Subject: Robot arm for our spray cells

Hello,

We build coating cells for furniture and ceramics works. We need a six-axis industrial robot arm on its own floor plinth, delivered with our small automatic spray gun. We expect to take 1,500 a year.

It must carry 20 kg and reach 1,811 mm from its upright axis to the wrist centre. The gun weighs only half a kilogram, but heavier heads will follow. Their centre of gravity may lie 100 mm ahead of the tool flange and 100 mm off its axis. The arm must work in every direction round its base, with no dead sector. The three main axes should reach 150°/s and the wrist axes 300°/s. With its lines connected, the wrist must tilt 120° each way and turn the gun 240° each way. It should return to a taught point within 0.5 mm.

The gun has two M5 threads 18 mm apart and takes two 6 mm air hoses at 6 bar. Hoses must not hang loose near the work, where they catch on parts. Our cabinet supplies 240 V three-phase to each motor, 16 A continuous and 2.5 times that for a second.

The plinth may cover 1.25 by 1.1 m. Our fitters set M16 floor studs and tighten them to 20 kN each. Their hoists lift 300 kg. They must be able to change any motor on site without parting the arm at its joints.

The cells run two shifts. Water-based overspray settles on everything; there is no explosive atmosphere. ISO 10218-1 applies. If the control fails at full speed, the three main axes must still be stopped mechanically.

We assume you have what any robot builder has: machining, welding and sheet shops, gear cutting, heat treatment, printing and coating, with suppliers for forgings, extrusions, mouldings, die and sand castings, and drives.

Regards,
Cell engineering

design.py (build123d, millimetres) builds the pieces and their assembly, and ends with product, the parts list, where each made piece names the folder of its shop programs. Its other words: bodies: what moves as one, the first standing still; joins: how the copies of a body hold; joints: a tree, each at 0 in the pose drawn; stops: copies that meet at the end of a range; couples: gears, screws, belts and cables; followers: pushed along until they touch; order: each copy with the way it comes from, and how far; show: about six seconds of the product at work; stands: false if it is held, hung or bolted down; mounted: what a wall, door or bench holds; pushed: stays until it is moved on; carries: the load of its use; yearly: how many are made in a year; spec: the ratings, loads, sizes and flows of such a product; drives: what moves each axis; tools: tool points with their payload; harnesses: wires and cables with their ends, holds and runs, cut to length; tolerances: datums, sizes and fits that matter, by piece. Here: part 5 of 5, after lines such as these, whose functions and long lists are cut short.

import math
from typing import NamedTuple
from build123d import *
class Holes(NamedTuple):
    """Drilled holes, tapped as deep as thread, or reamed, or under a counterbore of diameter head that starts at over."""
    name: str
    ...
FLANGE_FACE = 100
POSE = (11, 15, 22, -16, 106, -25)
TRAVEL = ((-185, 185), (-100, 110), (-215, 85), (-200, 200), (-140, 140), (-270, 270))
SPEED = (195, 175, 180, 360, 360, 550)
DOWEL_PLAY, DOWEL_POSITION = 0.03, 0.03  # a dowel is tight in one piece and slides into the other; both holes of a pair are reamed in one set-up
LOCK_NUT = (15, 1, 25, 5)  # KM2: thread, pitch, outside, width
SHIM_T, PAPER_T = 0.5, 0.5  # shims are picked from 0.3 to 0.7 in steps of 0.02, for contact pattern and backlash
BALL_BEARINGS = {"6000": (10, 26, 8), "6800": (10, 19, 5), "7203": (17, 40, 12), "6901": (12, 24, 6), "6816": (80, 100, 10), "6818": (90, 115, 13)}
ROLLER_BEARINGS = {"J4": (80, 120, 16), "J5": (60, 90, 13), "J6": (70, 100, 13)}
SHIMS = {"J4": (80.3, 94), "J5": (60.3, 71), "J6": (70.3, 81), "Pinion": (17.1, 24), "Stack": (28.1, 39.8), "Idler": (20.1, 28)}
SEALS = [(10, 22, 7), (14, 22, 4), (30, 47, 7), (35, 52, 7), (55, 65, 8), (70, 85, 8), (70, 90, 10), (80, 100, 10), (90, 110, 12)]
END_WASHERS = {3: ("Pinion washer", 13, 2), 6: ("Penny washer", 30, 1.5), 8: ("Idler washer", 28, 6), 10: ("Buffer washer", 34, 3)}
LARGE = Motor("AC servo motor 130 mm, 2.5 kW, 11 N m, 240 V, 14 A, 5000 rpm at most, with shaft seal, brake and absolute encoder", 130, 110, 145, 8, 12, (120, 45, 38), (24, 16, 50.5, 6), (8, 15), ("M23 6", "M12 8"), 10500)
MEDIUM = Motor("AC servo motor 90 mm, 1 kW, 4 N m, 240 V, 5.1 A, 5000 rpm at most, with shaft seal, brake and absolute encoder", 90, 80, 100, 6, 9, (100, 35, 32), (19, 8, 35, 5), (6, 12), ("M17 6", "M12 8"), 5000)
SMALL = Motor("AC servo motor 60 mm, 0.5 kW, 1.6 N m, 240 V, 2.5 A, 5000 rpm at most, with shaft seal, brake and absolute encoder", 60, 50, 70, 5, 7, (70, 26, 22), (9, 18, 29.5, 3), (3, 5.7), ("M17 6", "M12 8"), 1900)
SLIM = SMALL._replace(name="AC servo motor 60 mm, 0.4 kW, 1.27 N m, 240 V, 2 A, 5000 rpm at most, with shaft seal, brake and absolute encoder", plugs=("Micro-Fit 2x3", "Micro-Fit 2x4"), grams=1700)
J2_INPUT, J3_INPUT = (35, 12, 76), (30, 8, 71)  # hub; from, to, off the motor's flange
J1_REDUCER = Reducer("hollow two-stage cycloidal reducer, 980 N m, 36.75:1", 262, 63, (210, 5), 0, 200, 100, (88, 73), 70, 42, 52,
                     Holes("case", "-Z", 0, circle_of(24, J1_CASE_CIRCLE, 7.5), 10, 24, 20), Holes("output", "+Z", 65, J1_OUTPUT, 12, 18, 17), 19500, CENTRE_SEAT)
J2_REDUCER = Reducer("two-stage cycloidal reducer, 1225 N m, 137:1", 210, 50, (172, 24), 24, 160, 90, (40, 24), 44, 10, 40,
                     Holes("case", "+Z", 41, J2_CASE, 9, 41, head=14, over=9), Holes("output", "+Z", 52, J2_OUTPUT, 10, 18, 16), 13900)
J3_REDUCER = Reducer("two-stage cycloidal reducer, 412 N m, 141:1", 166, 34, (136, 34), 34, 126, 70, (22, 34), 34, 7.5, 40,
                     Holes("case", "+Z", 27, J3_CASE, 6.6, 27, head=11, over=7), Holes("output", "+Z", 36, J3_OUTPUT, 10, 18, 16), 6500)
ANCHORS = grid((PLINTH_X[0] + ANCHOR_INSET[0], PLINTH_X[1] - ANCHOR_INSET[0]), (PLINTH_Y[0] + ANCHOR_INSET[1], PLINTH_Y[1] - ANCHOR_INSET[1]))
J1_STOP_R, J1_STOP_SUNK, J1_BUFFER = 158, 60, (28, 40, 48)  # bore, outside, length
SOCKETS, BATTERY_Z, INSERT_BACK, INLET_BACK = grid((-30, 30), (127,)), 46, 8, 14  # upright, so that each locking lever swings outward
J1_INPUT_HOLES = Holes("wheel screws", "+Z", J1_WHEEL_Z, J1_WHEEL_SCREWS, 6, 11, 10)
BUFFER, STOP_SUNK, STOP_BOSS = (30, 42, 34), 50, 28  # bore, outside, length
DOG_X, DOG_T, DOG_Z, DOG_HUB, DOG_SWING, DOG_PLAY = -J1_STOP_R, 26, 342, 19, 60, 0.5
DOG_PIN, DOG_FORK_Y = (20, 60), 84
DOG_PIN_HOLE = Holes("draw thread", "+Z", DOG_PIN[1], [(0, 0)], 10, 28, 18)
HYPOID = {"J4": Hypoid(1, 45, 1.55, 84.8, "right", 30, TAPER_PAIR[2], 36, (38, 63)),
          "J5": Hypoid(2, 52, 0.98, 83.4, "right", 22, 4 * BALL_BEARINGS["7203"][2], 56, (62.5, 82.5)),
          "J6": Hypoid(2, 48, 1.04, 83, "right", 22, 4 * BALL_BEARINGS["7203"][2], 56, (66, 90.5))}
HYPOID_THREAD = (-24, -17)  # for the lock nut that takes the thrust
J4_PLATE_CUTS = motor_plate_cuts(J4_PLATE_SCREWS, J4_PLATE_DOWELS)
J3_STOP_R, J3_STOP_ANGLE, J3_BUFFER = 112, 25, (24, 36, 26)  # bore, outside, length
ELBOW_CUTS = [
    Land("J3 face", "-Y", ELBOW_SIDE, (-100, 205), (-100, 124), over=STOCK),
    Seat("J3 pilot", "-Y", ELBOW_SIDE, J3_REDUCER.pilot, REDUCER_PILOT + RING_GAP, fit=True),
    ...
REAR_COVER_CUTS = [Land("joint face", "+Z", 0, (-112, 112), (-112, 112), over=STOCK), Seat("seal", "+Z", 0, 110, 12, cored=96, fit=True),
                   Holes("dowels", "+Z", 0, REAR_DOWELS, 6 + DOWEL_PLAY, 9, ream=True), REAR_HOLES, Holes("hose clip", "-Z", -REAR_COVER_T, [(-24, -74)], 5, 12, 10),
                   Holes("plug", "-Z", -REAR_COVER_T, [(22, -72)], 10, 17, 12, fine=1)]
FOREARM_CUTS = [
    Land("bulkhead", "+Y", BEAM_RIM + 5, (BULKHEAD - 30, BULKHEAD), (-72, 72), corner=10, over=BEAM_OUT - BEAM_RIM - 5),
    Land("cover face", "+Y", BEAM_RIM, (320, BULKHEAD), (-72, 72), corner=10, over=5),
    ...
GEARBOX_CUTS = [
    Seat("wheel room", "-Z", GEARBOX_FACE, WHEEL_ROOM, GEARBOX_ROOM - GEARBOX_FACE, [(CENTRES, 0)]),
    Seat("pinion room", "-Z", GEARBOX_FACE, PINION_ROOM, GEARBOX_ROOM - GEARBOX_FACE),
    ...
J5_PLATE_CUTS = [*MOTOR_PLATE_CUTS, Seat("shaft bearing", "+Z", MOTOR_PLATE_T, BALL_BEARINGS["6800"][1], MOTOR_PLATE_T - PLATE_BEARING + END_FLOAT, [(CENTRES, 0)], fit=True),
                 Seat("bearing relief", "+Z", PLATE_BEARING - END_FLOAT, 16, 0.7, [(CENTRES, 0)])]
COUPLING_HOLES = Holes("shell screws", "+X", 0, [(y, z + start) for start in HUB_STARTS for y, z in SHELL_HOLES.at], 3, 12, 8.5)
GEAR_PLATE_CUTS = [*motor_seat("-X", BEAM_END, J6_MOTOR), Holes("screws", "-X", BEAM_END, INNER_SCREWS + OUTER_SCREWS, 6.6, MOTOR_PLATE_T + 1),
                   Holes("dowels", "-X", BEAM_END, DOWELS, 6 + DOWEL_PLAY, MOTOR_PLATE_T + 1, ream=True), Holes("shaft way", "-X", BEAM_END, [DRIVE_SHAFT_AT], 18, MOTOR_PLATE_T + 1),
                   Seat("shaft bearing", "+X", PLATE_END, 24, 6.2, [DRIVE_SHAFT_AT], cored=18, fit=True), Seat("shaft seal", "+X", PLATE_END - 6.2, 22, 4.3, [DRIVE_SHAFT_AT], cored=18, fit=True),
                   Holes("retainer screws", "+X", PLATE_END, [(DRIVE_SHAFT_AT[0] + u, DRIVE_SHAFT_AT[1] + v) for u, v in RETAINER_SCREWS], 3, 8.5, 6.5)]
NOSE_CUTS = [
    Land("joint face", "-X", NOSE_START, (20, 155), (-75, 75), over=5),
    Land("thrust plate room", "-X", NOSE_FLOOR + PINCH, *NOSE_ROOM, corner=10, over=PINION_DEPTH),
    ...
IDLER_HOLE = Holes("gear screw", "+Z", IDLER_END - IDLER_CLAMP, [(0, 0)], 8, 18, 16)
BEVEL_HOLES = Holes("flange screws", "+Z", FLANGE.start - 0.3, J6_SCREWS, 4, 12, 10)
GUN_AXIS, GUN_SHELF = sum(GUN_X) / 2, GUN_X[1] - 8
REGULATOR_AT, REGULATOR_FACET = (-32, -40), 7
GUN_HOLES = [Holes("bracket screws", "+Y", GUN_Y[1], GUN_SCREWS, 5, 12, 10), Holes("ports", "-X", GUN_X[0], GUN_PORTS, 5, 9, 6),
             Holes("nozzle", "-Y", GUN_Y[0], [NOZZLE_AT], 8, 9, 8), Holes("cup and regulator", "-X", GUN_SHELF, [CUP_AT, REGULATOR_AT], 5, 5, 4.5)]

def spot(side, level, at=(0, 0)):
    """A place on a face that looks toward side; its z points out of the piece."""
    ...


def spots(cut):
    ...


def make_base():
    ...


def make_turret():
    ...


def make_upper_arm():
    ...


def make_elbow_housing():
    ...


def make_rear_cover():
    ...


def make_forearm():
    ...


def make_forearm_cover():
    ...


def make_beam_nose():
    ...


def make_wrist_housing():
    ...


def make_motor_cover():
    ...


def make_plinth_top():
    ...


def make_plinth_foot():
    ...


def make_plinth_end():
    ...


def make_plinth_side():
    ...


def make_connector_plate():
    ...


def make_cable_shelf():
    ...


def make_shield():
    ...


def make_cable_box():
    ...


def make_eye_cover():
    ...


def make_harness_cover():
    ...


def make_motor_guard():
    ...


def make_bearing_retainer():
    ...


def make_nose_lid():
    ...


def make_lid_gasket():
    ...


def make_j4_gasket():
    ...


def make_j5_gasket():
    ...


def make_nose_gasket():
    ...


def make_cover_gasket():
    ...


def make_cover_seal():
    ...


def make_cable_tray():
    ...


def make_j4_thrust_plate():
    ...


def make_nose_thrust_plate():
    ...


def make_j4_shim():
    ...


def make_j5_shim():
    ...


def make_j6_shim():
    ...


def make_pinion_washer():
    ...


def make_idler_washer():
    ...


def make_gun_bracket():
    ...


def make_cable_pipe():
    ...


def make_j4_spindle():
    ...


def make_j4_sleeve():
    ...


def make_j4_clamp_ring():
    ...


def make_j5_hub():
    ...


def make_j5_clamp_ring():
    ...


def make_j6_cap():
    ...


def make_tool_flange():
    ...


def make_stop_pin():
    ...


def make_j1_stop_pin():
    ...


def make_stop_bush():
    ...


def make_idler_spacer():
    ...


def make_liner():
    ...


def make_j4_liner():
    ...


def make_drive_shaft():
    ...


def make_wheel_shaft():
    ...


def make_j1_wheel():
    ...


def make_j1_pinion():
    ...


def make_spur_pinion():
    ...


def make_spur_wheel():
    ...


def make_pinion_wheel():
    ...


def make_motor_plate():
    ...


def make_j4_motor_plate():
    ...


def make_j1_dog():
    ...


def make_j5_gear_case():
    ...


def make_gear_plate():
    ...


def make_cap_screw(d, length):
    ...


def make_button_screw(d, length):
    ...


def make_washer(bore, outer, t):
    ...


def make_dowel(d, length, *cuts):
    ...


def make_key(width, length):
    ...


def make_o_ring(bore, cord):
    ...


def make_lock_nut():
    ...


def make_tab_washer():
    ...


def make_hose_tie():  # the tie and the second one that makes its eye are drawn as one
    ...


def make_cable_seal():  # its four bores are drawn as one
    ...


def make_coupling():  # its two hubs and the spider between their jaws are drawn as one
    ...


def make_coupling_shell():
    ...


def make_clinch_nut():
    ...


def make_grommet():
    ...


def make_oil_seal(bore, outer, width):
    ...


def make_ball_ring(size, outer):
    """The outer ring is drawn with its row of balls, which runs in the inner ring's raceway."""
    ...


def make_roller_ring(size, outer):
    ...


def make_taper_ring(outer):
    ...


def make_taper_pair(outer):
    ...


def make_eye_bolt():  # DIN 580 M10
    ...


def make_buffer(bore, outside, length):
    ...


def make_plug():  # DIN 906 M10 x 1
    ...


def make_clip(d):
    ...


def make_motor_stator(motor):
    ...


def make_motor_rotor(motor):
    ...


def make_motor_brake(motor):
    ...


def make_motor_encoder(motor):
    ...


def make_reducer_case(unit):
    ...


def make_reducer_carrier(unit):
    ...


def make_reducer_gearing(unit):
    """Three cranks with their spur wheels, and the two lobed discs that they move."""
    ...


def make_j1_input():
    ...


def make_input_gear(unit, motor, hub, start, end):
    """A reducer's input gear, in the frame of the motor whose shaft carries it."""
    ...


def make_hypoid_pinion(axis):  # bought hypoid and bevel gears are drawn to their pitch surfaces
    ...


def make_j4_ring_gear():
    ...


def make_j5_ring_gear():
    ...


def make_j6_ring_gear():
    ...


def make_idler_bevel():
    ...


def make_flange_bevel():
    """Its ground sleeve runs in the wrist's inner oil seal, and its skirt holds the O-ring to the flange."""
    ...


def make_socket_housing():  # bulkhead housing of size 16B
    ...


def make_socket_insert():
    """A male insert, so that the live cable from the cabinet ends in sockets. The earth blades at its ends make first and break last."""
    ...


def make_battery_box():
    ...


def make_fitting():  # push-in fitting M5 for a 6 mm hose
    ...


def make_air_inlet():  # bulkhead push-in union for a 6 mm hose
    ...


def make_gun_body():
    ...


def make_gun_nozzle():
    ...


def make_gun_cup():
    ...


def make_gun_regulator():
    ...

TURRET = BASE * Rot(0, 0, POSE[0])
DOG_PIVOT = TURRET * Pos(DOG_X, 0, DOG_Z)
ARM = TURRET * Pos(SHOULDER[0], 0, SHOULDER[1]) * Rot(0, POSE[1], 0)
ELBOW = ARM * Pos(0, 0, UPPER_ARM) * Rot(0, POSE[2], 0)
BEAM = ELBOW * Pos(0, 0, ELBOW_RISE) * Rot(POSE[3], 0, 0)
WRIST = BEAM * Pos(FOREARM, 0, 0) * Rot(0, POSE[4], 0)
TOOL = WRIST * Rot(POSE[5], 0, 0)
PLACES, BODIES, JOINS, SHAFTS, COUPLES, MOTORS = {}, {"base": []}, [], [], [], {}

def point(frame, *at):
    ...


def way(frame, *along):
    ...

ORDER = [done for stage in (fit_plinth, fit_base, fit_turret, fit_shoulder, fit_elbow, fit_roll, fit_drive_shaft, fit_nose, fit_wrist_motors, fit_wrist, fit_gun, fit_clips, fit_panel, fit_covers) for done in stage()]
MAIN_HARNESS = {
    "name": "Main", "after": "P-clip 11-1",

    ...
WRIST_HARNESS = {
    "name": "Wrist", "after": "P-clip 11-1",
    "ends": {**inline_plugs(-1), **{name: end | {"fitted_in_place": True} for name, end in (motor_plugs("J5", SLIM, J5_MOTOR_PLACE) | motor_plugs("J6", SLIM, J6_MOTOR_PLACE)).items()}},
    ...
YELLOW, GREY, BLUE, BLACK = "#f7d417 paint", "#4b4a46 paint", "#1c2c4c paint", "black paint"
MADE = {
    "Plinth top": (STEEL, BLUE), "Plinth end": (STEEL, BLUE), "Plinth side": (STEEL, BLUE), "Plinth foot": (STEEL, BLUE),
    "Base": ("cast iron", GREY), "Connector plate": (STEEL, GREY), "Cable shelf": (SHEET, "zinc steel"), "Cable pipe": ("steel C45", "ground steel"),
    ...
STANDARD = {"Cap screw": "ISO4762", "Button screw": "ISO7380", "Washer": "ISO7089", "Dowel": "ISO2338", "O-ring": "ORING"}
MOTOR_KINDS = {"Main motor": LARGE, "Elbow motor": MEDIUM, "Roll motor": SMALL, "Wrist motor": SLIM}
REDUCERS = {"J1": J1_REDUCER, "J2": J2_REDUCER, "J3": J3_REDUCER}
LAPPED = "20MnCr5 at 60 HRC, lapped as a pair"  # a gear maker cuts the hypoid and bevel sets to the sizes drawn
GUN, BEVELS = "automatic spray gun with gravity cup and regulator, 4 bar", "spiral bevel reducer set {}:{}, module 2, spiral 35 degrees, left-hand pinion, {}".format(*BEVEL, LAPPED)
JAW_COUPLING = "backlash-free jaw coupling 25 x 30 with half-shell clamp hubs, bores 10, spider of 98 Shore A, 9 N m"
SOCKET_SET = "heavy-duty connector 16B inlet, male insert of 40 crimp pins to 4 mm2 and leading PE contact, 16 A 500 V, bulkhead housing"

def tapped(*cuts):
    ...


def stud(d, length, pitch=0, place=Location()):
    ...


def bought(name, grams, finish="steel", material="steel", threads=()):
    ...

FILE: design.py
def piece_list():
    pieces = {name: {"folder": name.lower().replace(" ", "_"), "material": material, "finish": finish} for name, (material, finish) in MADE.items()}
    for name in PLACES:
        kind, _, size = name.rpartition(" ")
        if kind in STANDARD:
            pieces[name] = {"bought": f"{STANDARD[kind]} {size}", "finish": "black rubber" if kind == "O-ring" else "zinc steel" if kind == "Washer" or size == "M16x40" else "blackened steel"}
    for name, unit in MOTOR_KINDS.items():
        end = Holes("end", "+Z", unit.shaft[2], [(0, 0)], unit.shaft[3], 0, 3 * unit.shaft[3] + 1)
        pieces |= {f"{name} stator": bought(unit.name, 0.55 * unit.grams, BLACK), f"{name} rotor": bought(unit.name, 0.27 * unit.grams, threads=tapped(end)),
                   f"{name} brake": bought(unit.name, 0.15 * unit.grams, BLACK), f"{name} encoder": bought(unit.name, 0.03 * unit.grams, "#c0281e plastic", "plastic")}
    for axis, unit in REDUCERS.items():
        pieces |= {f"{axis} reducer case": bought(unit.name, 0.38 * unit.grams, BLACK, threads=tapped(unit.case_holes)),
                   f"{axis} reducer carrier": bought(unit.name, 0.33 * unit.grams, "blackened steel", threads=tapped(unit.output_holes)),
                   f"{axis} reducer gearing": bought(unit.name, 0.26 * unit.grams, "ground steel"),
                   f"{axis} reducer input": bought(unit.name, 0.05 * unit.grams if axis == "J1" else 0.017 * unit.grams, "ground steel", threads=tapped(J1_INPUT_HOLES) * (axis == "J1"))}
    nut_thread = [{"male": True, "d": LOCK_NUT[0], "pitch": LOCK_NUT[1], "from": [0, 0, HYPOID_THREAD[1]], "to": [0, 0, HYPOID_THREAD[0]]}]
    for axis, grams in (("J4", (150, 1400)), ("J5", (190, 300)), ("J6", (210, 410))):
        pair, (d, od, width) = HYPOID[axis], ROLLER_BEARINGS[axis]
        name = f"hypoid reducer set {pair.teeth}:{pair.starts}, normal module {pair.module}, offset {pair.offset}, {pair.hand}-hand pinion of {pair.spiral} degrees, {LAPPED}"
        pieces |= {f"{axis} hypoid pinion": bought(name, grams[0], "ground steel", threads=nut_thread), f"{axis} ring gear": bought(name, grams[1], "ground steel")}
        pieces |= {f"{axis} bearing {side} ring": bought(f"crossed roller bearing {d} x {od} x {width}, split outer ring", (od**2 - d**2) * width * 0.0027, "ground steel", "bearing steel") for side in ("inner", "outer")}
    for side in ("inner", "outer"):
        pieces |= {f"Bearing {size} {side} ring": {"bought": f"BEARING {size}"} for size in ("6000", "6800", "6901")}
        pieces[f"Bearing 7203 {side} ring"] = bought("angular contact ball bearing 7203 B, 17 x 40 x 12, 40 degrees, 11 kN, ground for sets", 20 if side == "inner" else 44, "ground steel", "bearing steel")
        pieces[f"Taper pair {side} ring"] = bought("taper roller bearing pair 30303 D, matched back to back, 17 x 47 x 33, 22 kN each", 170 if side == "inner" else 100, "ground steel", "bearing steel")
        pieces[f"Taper bearing {side} ring"] = bought("taper roller bearing 32904, 20 x 37 x 12", 38 if side == "inner" else 18, "ground steel", "bearing steel")
        pieces[f"Bearing 6818 {side} ring"] = bought("thin section bearing 90 x 115 x 13, radial, clearance C3, 19 kN", 140, "ground steel", "bearing steel")
        pieces[f"Bearing 6816 {side} ring"] = bought("thin section bearing 80 x 100 x 10, radial, clearance C3, 15 kN", 76, "ground steel", "bearing steel")
    pieces |= {f"Oil seal {d}x{od}x{width}": bought(f"rotary shaft seal {d} x {od} x {width}, type A, nbr", (od**2 - d**2) * width * 0.0017, "black rubber", "rubber") for d, od, width in SEALS}
    pieces |= {name: bought(f"cushioned loop clamp for a {name[7:]} mm bundle, M5", 10, "black rubber") for name in PLACES if name.startswith("P-clip")}
    return pieces | {
        "Idler bevel": bought(BEVELS, 500, "ground steel", threads=tapped(IDLER_HOLE)), "Flange bevel": bought(BEVELS, 720, "ground steel", threads=tapped(BEVEL_HOLES)),
        "Lock nut": bought("slotted lock nut DIN981 KM2, M15x1", 10, threads=[{"male": False, "d": LOCK_NUT[0], "pitch": LOCK_NUT[1], "from": [0, 0, 0], "to": [0, 0, LOCK_NUT[3]]}]),
        "Tab washer": bought("tab washer DIN5406 MB2", 2.5), "Pinion shim": bought("shim ring DIN988 17 x 24 x 0.5", 0.9), "Idler shim": bought("shim ring DIN988 20 x 28 x 0.5", 1.2),
        "Stack shim": bought("shim ring DIN988 28 x 40 x 0.5", 2.5),
        "Hose tie": bought("nylon cable ties 530 x 4.8 and 120 x 4.8", 4, "white plastic", "nylon"),
        "Cable seal": bought("rubber grommet, nbr sealing insert 19 x 9 for four cables of 4.5 to 6 mm", 2, "black rubber", "rubber"),
        "Coupling": bought(JAW_COUPLING, 20, "aluminium", "aluminium", tapped(COUPLING_HOLES)), "Coupling shell": bought(JAW_COUPLING, 4, "aluminium", "aluminium"),
        "Clinch nut": {"bought": "CLINCH M5"}, "Penny washer": bought("large or penny washer M6, 30 x 1.5, zinc steel", 8),
        "Grommet": bought("rubber grommet for a 50 mm hole, 50 x 42, 2.5 mm panel", 9, "black rubber", "rubber"),
        "Earth screw": {"bought": "ISO4762 M5x8", "finish": "zinc steel"}, "Earth lock washer": bought("serrated lock washer DIN6798 A 5.3", 0.3, "zinc steel"),
        "Key 3x3x10": bought("parallel key DIN6885 A 3 x 3 x 10", 0.7), "Key 5x5x14": bought("parallel key DIN6885 A 5 x 5 x 14", 2.5),
        "Eye bolt": bought("eye bolt DIN580 M10, 230 kg, steel C15E, zinc-plated", 93, "zinc steel", threads=stud(10, 17)),
        "J1 buffer": bought("urethane sleeve 28 x 40 x 48, 95 Shore A", 38, "black rubber", "rubber"),
        "J2 buffer": bought("urethane sleeve 30 x 42 x 34, 95 Shore A", 28, "black rubber", "rubber"), "J3 buffer": bought("urethane sleeve 24 x 36 x 26, 95 Shore A", 18, "black rubber", "rubber"),
        "J1 dog pin": bought("hardened dowel pin ISO8735 20 m6 x 60, with draw thread and air flat", 133, "ground steel", "bearing steel", tapped(DOG_PIN_HOLE)),
        "Buffer washer": bought("large washer DIN440 R 11 x 34 x 3", 19, "blackened steel"),
        "Plug": bought("taper screw plug DIN906 M10x1, steel, hexagon socket 5", 3.9, "blackened steel", threads=stud(10, 8, 1)),
        "Socket housing": bought(SOCKET_SET, 150, "grey paint", "aluminium"), "Socket insert": bought(SOCKET_SET, 90, "grey plastic", "plastic"),
        "Battery box": bought("battery box with four 1.5 V alkaline cells, 6 V, screw lid and 0.5 A fuse", 190, "black plastic", "plastic"),
        "Air inlet": bought("bulkhead push-in union M12, 6 mm tube, 10 bar", 18, "nickel", "brass", stud(12, INLET_BACK)),
        "Air fitting": bought("straight one-touch hose fitting M5 for 6 mm tube, 10 bar", 11, "nickel", "brass", stud(5, 4)),
        "Gun body": bought(GUN, 210, "aluminium", "aluminium", tapped(*GUN_HOLES)), "Gun nozzle": bought(GUN, 70, "brass", "brass", stud(8, 7)),
        "Gun cup": bought(GUN, 40, "white plastic", "plastic", stud(5, 3.8)), "Gun regulator": bought(GUN, 120, "black plastic", "plastic", stud(5, 3.8, place=spot("-X", GUN_SHELF, REGULATOR_AT))),
    }


if __name__ == "__main__":
    assembly = Compound(children=[
        PLACES["Plinth top"][0] * make_plinth_top(),  # Plinth top-1
        *[place * piece for piece in [make_plinth_end()] for place in PLACES["Plinth end"]],  # Plinth end
        *[place * piece for piece in [make_plinth_side()] for place in PLACES["Plinth side"]],  # Plinth side
        *[place * piece for piece in [make_plinth_foot()] for place in PLACES["Plinth foot"]],  # Plinth foot
        PLACES["J1 reducer case"][0] * make_reducer_case(J1_REDUCER),  # J1 reducer case-1
        PLACES["J1 reducer carrier"][0] * make_reducer_carrier(J1_REDUCER),  # J1 reducer carrier-1
        PLACES["J1 reducer gearing"][0] * make_reducer_gearing(J1_REDUCER),  # J1 reducer gearing-1
        PLACES["O-ring 207x2"][0] * make_o_ring(207, 2),  # O-ring 207x2-1
        PLACES["Base"][0] * make_base(),  # Base-1
        PLACES["J1 stop pin"][0] * make_j1_stop_pin(),  # J1 stop pin-1
        PLACES["J1 buffer"][0] * make_buffer(*J1_BUFFER),  # J1 buffer-1
        PLACES["Cable pipe"][0] * make_cable_pipe(),  # Cable pipe-1
        PLACES["O-ring 80x2"][0] * make_o_ring(80, 2),  # O-ring 80x2-1
        *[place * piece for piece in [make_cap_screw(12, 40)] for place in PLACES["Cap screw M12x40"]],  # Cap screw M12x40
        *[place * piece for piece in [make_washer(17, 30, 3)] for place in PLACES["Washer M16"]],  # Washer M16
        *[place * piece for piece in [make_cap_screw(16, 40)] for place in PLACES["Cap screw M16x40"]],  # Cap screw M16x40
        PLACES["J1 reducer input"][0] * make_j1_input(),  # J1 reducer input-1
        PLACES["Bearing 6818 outer ring"][0] * make_ball_ring(BALL_BEARINGS["6818"], True),  # Bearing 6818 outer ring-1
        PLACES["Bearing 6818 inner ring"][0] * make_ball_ring(BALL_BEARINGS["6818"], False),  # Bearing 6818 inner ring-1
        PLACES["J1 wheel"][0] * make_j1_wheel(),  # J1 wheel-1
        *[place * piece for piece in [make_cap_screw(6, 16)] for place in PLACES["Cap screw M6x16"]],  # Cap screw M6x16
        PLACES["Bearing 6816 outer ring"][0] * make_ball_ring(BALL_BEARINGS["6816"], True),  # Bearing 6816 outer ring-1
        PLACES["Bearing 6816 inner ring"][0] * make_ball_ring(BALL_BEARINGS["6816"], False),  # Bearing 6816 inner ring-1
        PLACES["Turret"][0] * make_turret(),  # Turret-1
        PLACES["Oil seal 70x90x10"][0] * make_oil_seal(70, 90, 10),  # Oil seal 70x90x10-1
        *[place * piece for piece in [make_plug()] for place in PLACES["Plug"]],  # Plug
        PLACES["J1 dog"][0] * make_j1_dog(),  # J1 dog-1
        PLACES["J1 dog pin"][0] * make_dowel(*DOG_PIN, DOG_PIN_HOLE),  # J1 dog pin-1
        *[place * piece for piece in [make_cap_screw(8, 12)] for place in PLACES["Cap screw M8x12"]],  # Cap screw M8x12
        *[place * piece for piece in [make_cap_screw(10, 55)] for place in PLACES["Cap screw M10x55"]],  # Cap screw M10x55
        PLACES["O-ring 106x2"][0] * make_o_ring(106, 2),  # O-ring 106x2-1
        *[place * piece for piece in [make_motor_stator(LARGE)] for place in PLACES["Main motor stator"]],  # Main motor stator
        *[place * piece for piece in [make_motor_rotor(LARGE)] for place in PLACES["Main motor rotor"]],  # Main motor rotor
        *[place * piece for piece in [make_motor_brake(LARGE)] for place in PLACES["Main motor brake"]],  # Main motor brake
        *[place * piece for piece in [make_motor_encoder(LARGE)] for place in PLACES["Main motor encoder"]],  # Main motor encoder
        PLACES["J1 pinion"][0] * make_j1_pinion(),  # J1 pinion-1
        PLACES["Penny washer"][0] * make_washer(6.4, *END_WASHERS[6][1:]),  # Penny washer-1
        *[place * piece for piece in [make_cap_screw(8, 25)] for place in PLACES["Cap screw M8x25"]],  # Cap screw M8x25
        PLACES["J2 reducer case"][0] * make_reducer_case(J2_REDUCER),  # J2 reducer case-1
        PLACES["J2 reducer carrier"][0] * make_reducer_carrier(J2_REDUCER),  # J2 reducer carrier-1
        PLACES["J2 reducer gearing"][0] * make_reducer_gearing(J2_REDUCER),  # J2 reducer gearing-1
        PLACES["Oil seal 35x52x7"][0] * make_oil_seal(35, 52, 7),  # Oil seal 35x52x7-1
        PLACES["O-ring 169x2"][0] * make_o_ring(169, 2),  # O-ring 169x2-1
        *[place * piece for piece in [make_cap_screw(8, 55)] for place in PLACES["Cap screw M8x55"]],  # Cap screw M8x55
        PLACES["J2 reducer input"][0] * make_input_gear(J2_REDUCER, LARGE, *J2_INPUT),  # J2 reducer input-1
        *[place * piece for piece in [make_cap_screw(6, 40)] for place in PLACES["Cap screw M6x40"]],  # Cap screw M6x40
        *[place * piece for piece in [make_stop_pin()] for place in PLACES["Stop pin"]],  # Stop pin
        *[place * piece for piece in [make_buffer(*BUFFER)] for place in PLACES["J2 buffer"]],  # J2 buffer
        *[place * piece for piece in [make_washer(11, *END_WASHERS[10][1:])] for place in PLACES["Buffer washer"]],  # Buffer washer
        *[place * piece for piece in [make_cap_screw(10, 16)] for place in PLACES["Cap screw M10x16"]],  # Cap screw M10x16
        PLACES["Upper arm"][0] * make_upper_arm(),  # Upper arm-1
        PLACES["O-ring 86x2"][0] * make_o_ring(86, 2),  # O-ring 86x2-1
        *[place * piece for piece in [make_washer(5.3, 10, 1)] for place in PLACES["Earth lock washer"]],  # Earth lock washer
        *[place * piece for piece in [make_cap_screw(5, 8)] for place in PLACES["Earth screw"]],  # Earth screw
        *[place * piece for piece in [make_cap_screw(10, 35)] for place in PLACES["Cap screw M10x35"]],  # Cap screw M10x35
        PLACES["Eye cover"][0] * make_eye_cover(),  # Eye cover-1
        *[place * piece for piece in [make_cap_screw(6, 10)] for place in PLACES["Cap screw M6x10"]],  # Cap screw M6x10
        PLACES["J3 reducer case"][0] * make_reducer_case(J3_REDUCER),  # J3 reducer case-1
        PLACES["J3 reducer carrier"][0] * make_reducer_carrier(J3_REDUCER),  # J3 reducer carrier-1
        PLACES["J3 reducer gearing"][0] * make_reducer_gearing(J3_REDUCER),  # J3 reducer gearing-1
        PLACES["O-ring 133x2"][0] * make_o_ring(133, 2),  # O-ring 133x2-1
        PLACES["Elbow housing"][0] * make_elbow_housing(),  # Elbow housing-1
        PLACES["Oil seal 30x47x7"][0] * make_oil_seal(30, 47, 7),  # Oil seal 30x47x7-1
        PLACES["O-ring 66x2"][0] * make_o_ring(66, 2),  # O-ring 66x2-1
        *[place * piece for piece in [make_cap_screw(6, 8)] for place in PLACES["Cap screw M6x8"]],  # Cap screw M6x8
        PLACES["Stop bush"][0] * make_stop_bush(),  # Stop bush-1
        PLACES["Cap screw M16x30"][0] * make_cap_screw(16, 30),  # Cap screw M16x30-1
        PLACES["J3 buffer"][0] * make_buffer(*J3_BUFFER),  # J3 buffer-1
        *[place * piece for piece in [make_cap_screw(10, 40)] for place in PLACES["Cap screw M10x40"]],  # Cap screw M10x40
        PLACES["Elbow motor stator"][0] * make_motor_stator(MEDIUM),  # Elbow motor stator-1
        PLACES["Elbow motor rotor"][0] * make_motor_rotor(MEDIUM),  # Elbow motor rotor-1
        PLACES["Elbow motor brake"][0] * make_motor_brake(MEDIUM),  # Elbow motor brake-1
        PLACES["Elbow motor encoder"][0] * make_motor_encoder(MEDIUM),  # Elbow motor encoder-1
        PLACES["J3 reducer input"][0] * make_input_gear(J3_REDUCER, MEDIUM, *J3_INPUT),  # J3 reducer input-1
        PLACES["Cap screw M5x50"][0] * make_cap_screw(5, 50),  # Cap screw M5x50-1
        *[place * piece for piece in [make_cap_screw(6, 20)] for place in PLACES["Cap screw M6x20"]],  # Cap screw M6x20
        PLACES["J4 hypoid pinion"][0] * make_hypoid_pinion("J4"),  # J4 hypoid pinion-1
        *[place * piece for piece in [make_washer(*SHIMS["Pinion"], SHIM_T)] for place in PLACES["Pinion shim"]],  # Pinion shim
        PLACES["Taper pair outer ring"][0] * make_taper_pair(True),  # Taper pair outer ring-1
        PLACES["Taper pair inner ring"][0] * make_taper_pair(False),  # Taper pair inner ring-1
        *[place * piece for piece in [make_key(5, 14)] for place in PLACES["Key 5x5x14"]],  # Key 5x5x14
        PLACES["J4 thrust plate"][0] * make_j4_thrust_plate(),  # J4 thrust plate-1
        *[place * piece for piece in [make_cap_screw(4, 16)] for place in PLACES["Cap screw M4x16"]],  # Cap screw M4x16
        *[place * piece for piece in [make_pinion_wheel()] for place in PLACES["Pinion wheel"]],  # Pinion wheel
        *[place * piece for piece in [make_tab_washer()] for place in PLACES["Tab washer"]],  # Tab washer
        *[place * piece for piece in [make_lock_nut()] for place in PLACES["Lock nut"]],  # Lock nut
        *[place * piece for piece in [make_oil_seal(90, 110, 12)] for place in PLACES["Oil seal 90x110x12"]],  # Oil seal 90x110x12
        PLACES["J4 bearing outer ring"][0] * make_roller_ring(ROLLER_BEARINGS["J4"], True),  # J4 bearing outer ring-1
        PLACES["J4 bearing inner ring"][0] * make_roller_ring(ROLLER_BEARINGS["J4"], False),  # J4 bearing inner ring-1
        PLACES["J4 clamp ring"][0] * make_j4_clamp_ring(),  # J4 clamp ring-1
        *[place * piece for piece in [make_cap_screw(5, 16)] for place in PLACES["Cap screw M5x16"]],  # Cap screw M5x16
        *[place * piece for piece in [make_cap_screw(5, 14)] for place in PLACES["Cap screw M5x14"]],  # Cap screw M5x14
        PLACES["J4 spindle"][0] * make_j4_spindle(),  # J4 spindle-1
        PLACES["O-ring 77x2"][0] * make_o_ring(77, 2),  # O-ring 77x2-1
        PLACES["J4 shim"][0] * make_j4_shim(),  # J4 shim-1
        PLACES["J4 ring gear"][0] * make_j4_ring_gear(),  # J4 ring gear-1
        PLACES["J4 sleeve"][0] * make_j4_sleeve(),  # J4 sleeve-1
        PLACES["O-ring 84x2"][0] * make_o_ring(84, 2),  # O-ring 84x2-1
        PLACES["Forearm"][0] * make_forearm(),  # Forearm-1
        *[place * piece for piece in [make_cap_screw(6, 80)] for place in PLACES["Cap screw M6x80"]],  # Cap screw M6x80
        PLACES["J4 liner"][0] * make_j4_liner(),  # J4 liner-1
        PLACES["J4 motor plate"][0] * make_j4_motor_plate(),  # J4 motor plate-1

        *[place * piece for piece in [make_dowel(4, 14)] for place in PLACES["Dowel 4x14"]],  # Dowel 4x14
        *[place * piece for piece in [make_o_ring(46, 2)] for place in PLACES["O-ring 46x2"]],  # O-ring 46x2
        PLACES["Roll motor stator"][0] * make_motor_stator(SMALL),  # Roll motor stator-1
        PLACES["Roll motor rotor"][0] * make_motor_rotor(SMALL),  # Roll motor rotor-1
        PLACES["Roll motor brake"][0] * make_motor_brake(SMALL),  # Roll motor brake-1
        PLACES["Roll motor encoder"][0] * make_motor_encoder(SMALL),  # Roll motor encoder-1
        *[place * piece for piece in [make_spur_pinion()] for place in PLACES["Spur pinion"]],  # Spur pinion
        *[place * piece for piece in [make_pinion_washer()] for place in PLACES["Pinion washer"]],  # Pinion washer
        *[place * piece for piece in [make_cap_screw(3, 8)] for place in PLACES["Cap screw M3x8"]],  # Cap screw M3x8
        PLACES["J4 gasket"][0] * make_j4_gasket(),  # J4 gasket-1
        *[place * piece for piece in [make_cap_screw(4, 20)] for place in PLACES["Cap screw M4x20"]],  # Cap screw M4x20
        *[place * piece for piece in [make_dowel(6, 14)] for place in PLACES["Dowel 6x14"]],  # Dowel 6x14
        PLACES["O-ring 168x2"][0] * make_o_ring(168, 2),  # O-ring 168x2-1
        PLACES["Rear cover"][0] * make_rear_cover(),  # Rear cover-1
        *[place * piece for piece in [make_cap_screw(5, 20)] for place in PLACES["Cap screw M5x20"]],  # Cap screw M5x20
        PLACES["J5 gear case"][0] * make_j5_gear_case(),  # J5 gear case-1
        PLACES["Bearing 6000 outer ring"][0] * make_ball_ring(BALL_BEARINGS["6000"], True),  # Bearing 6000 outer ring-1
        PLACES["Bearing 6000 inner ring"][0] * make_ball_ring(BALL_BEARINGS["6000"], False),  # Bearing 6000 inner ring-1
        PLACES["Bearing retainer"][0] * make_bearing_retainer(),  # Bearing retainer-1
        *[place * piece for piece in [make_cap_screw(3, 10)] for place in PLACES["Cap screw M3x10"]],  # Cap screw M3x10
        PLACES["Drive shaft"][0] * make_drive_shaft(),  # Drive shaft-1
        *[place * piece for piece in [make_key(3, 10)] for place in PLACES["Key 3x3x10"]],  # Key 3x3x10
        PLACES["Spur wheel"][0] * make_spur_wheel(),  # Spur wheel-1
        PLACES["Motor plate"][0] * make_motor_plate(),  # Motor plate-1
        *[place * piece for piece in [make_motor_stator(SLIM)] for place in PLACES["Wrist motor stator"]],  # Wrist motor stator
        *[place * piece for piece in [make_motor_rotor(SLIM)] for place in PLACES["Wrist motor rotor"]],  # Wrist motor rotor
        *[place * piece for piece in [make_motor_brake(SLIM)] for place in PLACES["Wrist motor brake"]],  # Wrist motor brake
        *[place * piece for piece in [make_motor_encoder(SLIM)] for place in PLACES["Wrist motor encoder"]],  # Wrist motor encoder
        *[place * piece for piece in [make_cap_screw(5, 70)] for place in PLACES["Cap screw M5x70"]],  # Cap screw M5x70
        PLACES["Wheel shaft"][0] * make_wheel_shaft(),  # Wheel shaft-1
        PLACES["Bearing 6800 outer ring"][0] * make_ball_ring(BALL_BEARINGS["6800"], True),  # Bearing 6800 outer ring-1
        PLACES["Bearing 6800 inner ring"][0] * make_ball_ring(BALL_BEARINGS["6800"], False),  # Bearing 6800 inner ring-1
        PLACES["Oil seal 10x22x7"][0] * make_oil_seal(10, 22, 7),  # Oil seal 10x22x7-1
        PLACES["J5 gasket"][0] * make_j5_gasket(),  # J5 gasket-1
        PLACES["Coupling"][0] * make_coupling(),  # Coupling-1
        *[place * piece for piece in [make_coupling_shell()] for place in PLACES["Coupling shell"]],  # Coupling shell
        *[place * piece for piece in [make_dowel(6, 28)] for place in PLACES["Dowel 6x28"]],  # Dowel 6x28
        PLACES["Gear plate"][0] * make_gear_plate(),  # Gear plate-1
        PLACES["Oil seal 14x22x4"][0] * make_oil_seal(14, 22, 4),  # Oil seal 14x22x4-1
        PLACES["Bearing 6901 outer ring"][0] * make_ball_ring(BALL_BEARINGS["6901"], True),  # Bearing 6901 outer ring-1
        PLACES["Bearing 6901 inner ring"][0] * make_ball_ring(BALL_BEARINGS["6901"], False),  # Bearing 6901 inner ring-1
        PLACES["Nose gasket"][0] * make_nose_gasket(),  # Nose gasket-1
        PLACES["Beam nose"][0] * make_beam_nose(),  # Beam nose-1
        PLACES["Oil seal 70x85x8"][0] * make_oil_seal(70, 85, 8),  # Oil seal 70x85x8-1
        PLACES["J5 bearing outer ring"][0] * make_roller_ring(ROLLER_BEARINGS["J5"], True),  # J5 bearing outer ring-1
        PLACES["J5 bearing inner ring"][0] * make_roller_ring(ROLLER_BEARINGS["J5"], False),  # J5 bearing inner ring-1
        PLACES["J5 clamp ring"][0] * make_j5_clamp_ring(),  # J5 clamp ring-1
        *[place * piece for piece in [make_cap_screw(4, 12)] for place in PLACES["Cap screw M4x12"]],  # Cap screw M4x12
        PLACES["J5 hub"][0] * make_j5_hub(),  # J5 hub-1
        *[place * piece for piece in [make_taper_ring(True)] for place in PLACES["Taper bearing outer ring"]],  # Taper bearing outer ring
        *[place * piece for piece in [make_taper_ring(False)] for place in PLACES["Taper bearing inner ring"]],  # Taper bearing inner ring
        PLACES["Idler spacer"][0] * make_idler_spacer(),  # Idler spacer-1
        *[place * piece for piece in [make_washer(*SHIMS["Idler"], SHIM_T)] for place in PLACES["Idler shim"]],  # Idler shim
        PLACES["Idler bevel"][0] * make_idler_bevel(),  # Idler bevel-1
        PLACES["J5 shim"][0] * make_j5_shim(),  # J5 shim-1
        PLACES["J5 ring gear"][0] * make_j5_ring_gear(),  # J5 ring gear-1
        *[place * piece for piece in [make_washer(*SHIMS["Stack"], SHIM_T)] for place in PLACES["Stack shim"]],  # Stack shim
        PLACES["J5 hypoid pinion"][0] * make_hypoid_pinion("J5"),  # J5 hypoid pinion-1
        *[place * piece for piece in [make_ball_ring(BALL_BEARINGS["7203"], True)] for place in PLACES["Bearing 7203 outer ring"]],  # Bearing 7203 outer ring
        *[place * piece for piece in [make_ball_ring(BALL_BEARINGS["7203"], False)] for place in PLACES["Bearing 7203 inner ring"]],  # Bearing 7203 inner ring
        PLACES["J6 hypoid pinion"][0] * make_hypoid_pinion("J6"),  # J6 hypoid pinion-1
        PLACES["Nose thrust plate"][0] * make_nose_thrust_plate(),  # Nose thrust plate-1
        PLACES["J6 ring gear"][0] * make_j6_ring_gear(),  # J6 ring gear-1
        PLACES["Idler washer"][0] * make_idler_washer(),  # Idler washer-1
        PLACES["Cap screw M8x20"][0] * make_cap_screw(8, 20),  # Cap screw M8x20-1
        *[place * piece for piece in [make_cap_screw(5, 12)] for place in PLACES["Cap screw M5x12"]],  # Cap screw M5x12
        PLACES["Lid gasket"][0] * make_lid_gasket(),  # Lid gasket-1
        PLACES["Nose lid"][0] * make_nose_lid(),  # Nose lid-1
        *[place * piece for piece in [make_button_screw(4, 12)] for place in PLACES["Button screw M4x12"]],  # Button screw M4x12
        *[place * piece for piece in [make_cap_screw(6, 35)] for place in PLACES["Cap screw M6x35"]],  # Cap screw M6x35
        PLACES["Wrist housing"][0] * make_wrist_housing(),  # Wrist housing-1
        PLACES["Oil seal 55x65x8"][0] * make_oil_seal(55, 65, 8),  # Oil seal 55x65x8-1
        PLACES["Tool flange"][0] * make_tool_flange(),  # Tool flange-1
        PLACES["J6 bearing outer ring"][0] * make_roller_ring(ROLLER_BEARINGS["J6"], True),  # J6 bearing outer ring-1
        PLACES["J6 bearing inner ring"][0] * make_roller_ring(ROLLER_BEARINGS["J6"], False),  # J6 bearing inner ring-1
        PLACES["J6 shim"][0] * make_j6_shim(),  # J6 shim-1
        PLACES["Flange bevel"][0] * make_flange_bevel(),  # Flange bevel-1
        PLACES["O-ring 69x2"][0] * make_o_ring(69, 2),  # O-ring 69x2-1
        *[place * piece for piece in [make_cap_screw(4, 45)] for place in PLACES["Cap screw M4x45"]],  # Cap screw M4x45
        PLACES["O-ring 100x1.5"][0] * make_o_ring(100, 1.5),  # O-ring 100x1.5-1
        PLACES["O-ring 78x2"][0] * make_o_ring(78, 2),  # O-ring 78x2-1
        PLACES["J6 cap"][0] * make_j6_cap(),  # J6 cap-1
        PLACES["Oil seal 80x100x10"][0] * make_oil_seal(80, 100, 10),  # Oil seal 80x100x10-1
        PLACES["Liner"][0] * make_liner(),  # Liner-1
        PLACES["Gun body"][0] * make_gun_body(),  # Gun body-1
        PLACES["Gun nozzle"][0] * make_gun_nozzle(),  # Gun nozzle-1
        PLACES["Gun cup"][0] * make_gun_cup(),  # Gun cup-1
        PLACES["Gun regulator"][0] * make_gun_regulator(),  # Gun regulator-1
        *[place * piece for piece in [make_dowel(3, 8)] for place in PLACES["Dowel 3x8"]],  # Dowel 3x8
        PLACES["Gun bracket"][0] * make_gun_bracket(),  # Gun bracket-1
        *[place * piece for piece in [make_cap_screw(4, 10)] for place in PLACES["Cap screw M4x10"]],  # Cap screw M4x10
        *[place * piece for piece in [make_fitting()] for place in PLACES["Air fitting"]],  # Air fitting
        PLACES["Shield"][0] * make_shield(),  # Shield-1
        *[place * piece for piece in [make_clinch_nut()] for place in PLACES["Clinch nut"]],  # Clinch nut
        PLACES["Grommet"][0] * make_grommet(),  # Grommet-1
        *[place * piece for piece in [make_button_screw(5, 10)] for place in PLACES["Button screw M5x10"]],  # Button screw M5x10
        *[place * piece for piece in [make_clip(30)] for place in PLACES["P-clip 30"]],  # P-clip 30
        *[place * piece for piece in [make_button_screw(5, 8)] for place in PLACES["Button screw M5x8"]],  # Button screw M5x8
        PLACES["Cable tray"][0] * make_cable_tray(),  # Cable tray-1
        *[place * piece for piece in [make_clip(14)] for place in PLACES["P-clip 14"]],  # P-clip 14
        PLACES["P-clip 11"][0] * make_clip(11),  # P-clip 11-1
        PLACES["Cable seal"][0] * make_cable_seal(),  # Cable seal-1
        PLACES["Connector plate"][0] * make_connector_plate(),  # Connector plate-1
        *[place * piece for piece in [make_socket_housing()] for place in PLACES["Socket housing"]],  # Socket housing
        *[place * piece for piece in [make_socket_insert()] for place in PLACES["Socket insert"]],  # Socket insert
        *[place * piece for piece in [make_cap_screw(4, 8)] for place in PLACES["Cap screw M4x8"]],  # Cap screw M4x8
        PLACES["Battery box"][0] * make_battery_box(),  # Battery box-1
        PLACES["Cable shelf"][0] * make_cable_shelf(),  # Cable shelf-1
        *[place * piece for piece in [make_air_inlet()] for place in PLACES["Air inlet"]],  # Air inlet
        PLACES["Cable box"][0] * make_cable_box(),  # Cable box-1
        PLACES["Motor cover"][0] * make_motor_cover(),  # Motor cover-1
        *[place * piece for piece in [make_eye_bolt()] for place in PLACES["Eye bolt"]],  # Eye bolt
        PLACES["Harness cover"][0] * make_harness_cover(),  # Harness cover-1
        *[place * piece for piece in [make_washer(6.4, 12, 1.6)] for place in PLACES["Washer M6"]],  # Washer M6
        *[place * piece for piece in [make_cap_screw(6, 12)] for place in PLACES["Cap screw M6x12"]],  # Cap screw M6x12
        PLACES["Motor guard"][0] * make_motor_guard(),  # Motor guard-1
        *[place * piece for piece in [make_button_screw(5, 12)] for place in PLACES["Button screw M5x12"]],  # Button screw M5x12
        PLACES["Cover gasket"][0] * make_cover_gasket(),  # Cover gasket-1
        PLACES["Forearm cover"][0] * make_forearm_cover(),  # Forearm cover-1
        PLACES["Cover seal"][0] * make_cover_seal(),  # Cover seal-1
        PLACES["Hose tie"][0] * make_hose_tie(),  # Hose tie-1
    ])

LINKS = ("base", "turret", "arm", "elbow", "forearm", "wrist", "flange")
AXES = ((TURRET, (0, 0, 1)), (ARM, (0, 1, 0)), (ELBOW, (0, 1, 0)), (BEAM, (1, 0, 0)), (WRIST, (0, 1, 0)), (TOOL, (1, 0, 0)))
TORQUE = ((900, 2450), (1200, 3000), (412, 1029), (80, 200), (64, 160), (43, 105))  # rated, peak: the lesser of what motor and gearing give
DOWELLED = {"Elbow housing": ELBOW_CUTS, "Rear cover": REAR_COVER_CUTS, "Forearm": FOREARM_CUTS, "Gear plate": GEAR_PLATE_CUTS, "Beam nose": NOSE_CUTS,
            "J4 motor plate": J4_PLATE_CUTS, "Motor plate": J5_PLATE_CUTS, "J5 gear case": GEARBOX_CUTS}

product = {
    "name": "Six-axis hollow-wrist industrial robot, 20 kg, 1811 mm",
    "yearly": 1500,
    "pieces": piece_list(),
    "bodies": BODIES,
    "joins": JOINS,
    # The controller also keeps the links off the plinth and off each other
    "joints": [{"name": f"J{k + 1}", "type": "hinge", "on": LINKS[k], "moves": LINKS[k + 1], "at": point(frame, 0, 0, 0), "axis": way(frame, *axis),
                "range": [end - POSE[k] for end in TRAVEL[k]]} for k, (frame, axis) in enumerate(AXES)] + SHAFTS
              + [{"name": "J1 dog", "type": "hinge", "on": "turret", "moves": "J1 dog", "at": point(DOG_PIVOT, 0, 0, 0), "axis": way(DOG_PIVOT, 1, 0, 0), "range": [-DOG_SWING, DOG_SWING]}],
    "stops": [{"joint": "J1 dog", "at": end, "between": ["J1 dog-1", "Turret-1"]} for end in (-DOG_SWING, DOG_SWING)],
    "followers": [{"joint": "J1 dog", "between": ["J1 dog-1", "J1 buffer-1"], "pushed": True}],
    "couples": COUPLES,
    "drives": [{"joint": f"J{k + 1}", "by": MOTORS[f"J{k + 1}"], "rated": rated, "peak": peak, "speed": SPEED[k], "brake": True, **({"with": "J5"} if k == 5 else {})}
               for k, (rated, peak) in enumerate(TORQUE)],
    "tools": [{"on": "Tool flange-1", "at": point(TOOL, FLANGE_FACE, 0, 0), "payload_kg": 20}],
    "order": ORDER,
    "harnesses": [MAIN_HARNESS, WRIST_HARNESS],
    "show": [
        {"move": {"J1": -60, "J2": 10, "J3": -25, "J4": 16, "J5": -45, "J6": 43}, "seconds": 1.2},
        {"move": {"J1": 50, "J2": 25, "J3": -45, "J4": 60, "J5": -70, "J6": 130}, "seconds": 1.6},
        {"move": {"J1": 30, "J2": -20, "J3": -50, "J4": -40, "J5": -185, "J6": 0}, "seconds": 1.2},
        {"move": {"J1": -50, "J2": -5, "J3": -60, "J4": 30, "J5": -150, "J6": -60}, "seconds": 1.4},
        {"move": {"J1": 0, "J2": 0, "J3": 0, "J4": 0, "J5": 0, "J6": 0}, "seconds": 1.2},
    ],
    "tolerances": {name: {"features": [{"at": point(place, 0, 0, -2), "size": "H7", "position": DOWEL_POSITION} for cut in cuts if cut.name.endswith("dowels") for place in spots(cut)]}
                   for name, cuts in DOWELLED.items()},
    "stands": False,
    "mounted": [f"Plinth foot-{k + 1}" for k in range(len(ANCHORS))],
    "carries": [{"on": ["Tool flange-1"], "newtons": 196}],
    "spec": {"grams": 250000 + 219000 + 900, "volts": 240,  # robot, plinth, gun with its bracket
             "flows": [{"of": "air", "bar": 6, "in": point(inlet, 0, 0, 12), "out": point(fitting, 0, 0, -2), "bore": 2} for inlet, fitting in zip(PLACES["Air inlet"], PLACES["Air fitting"])]},
}
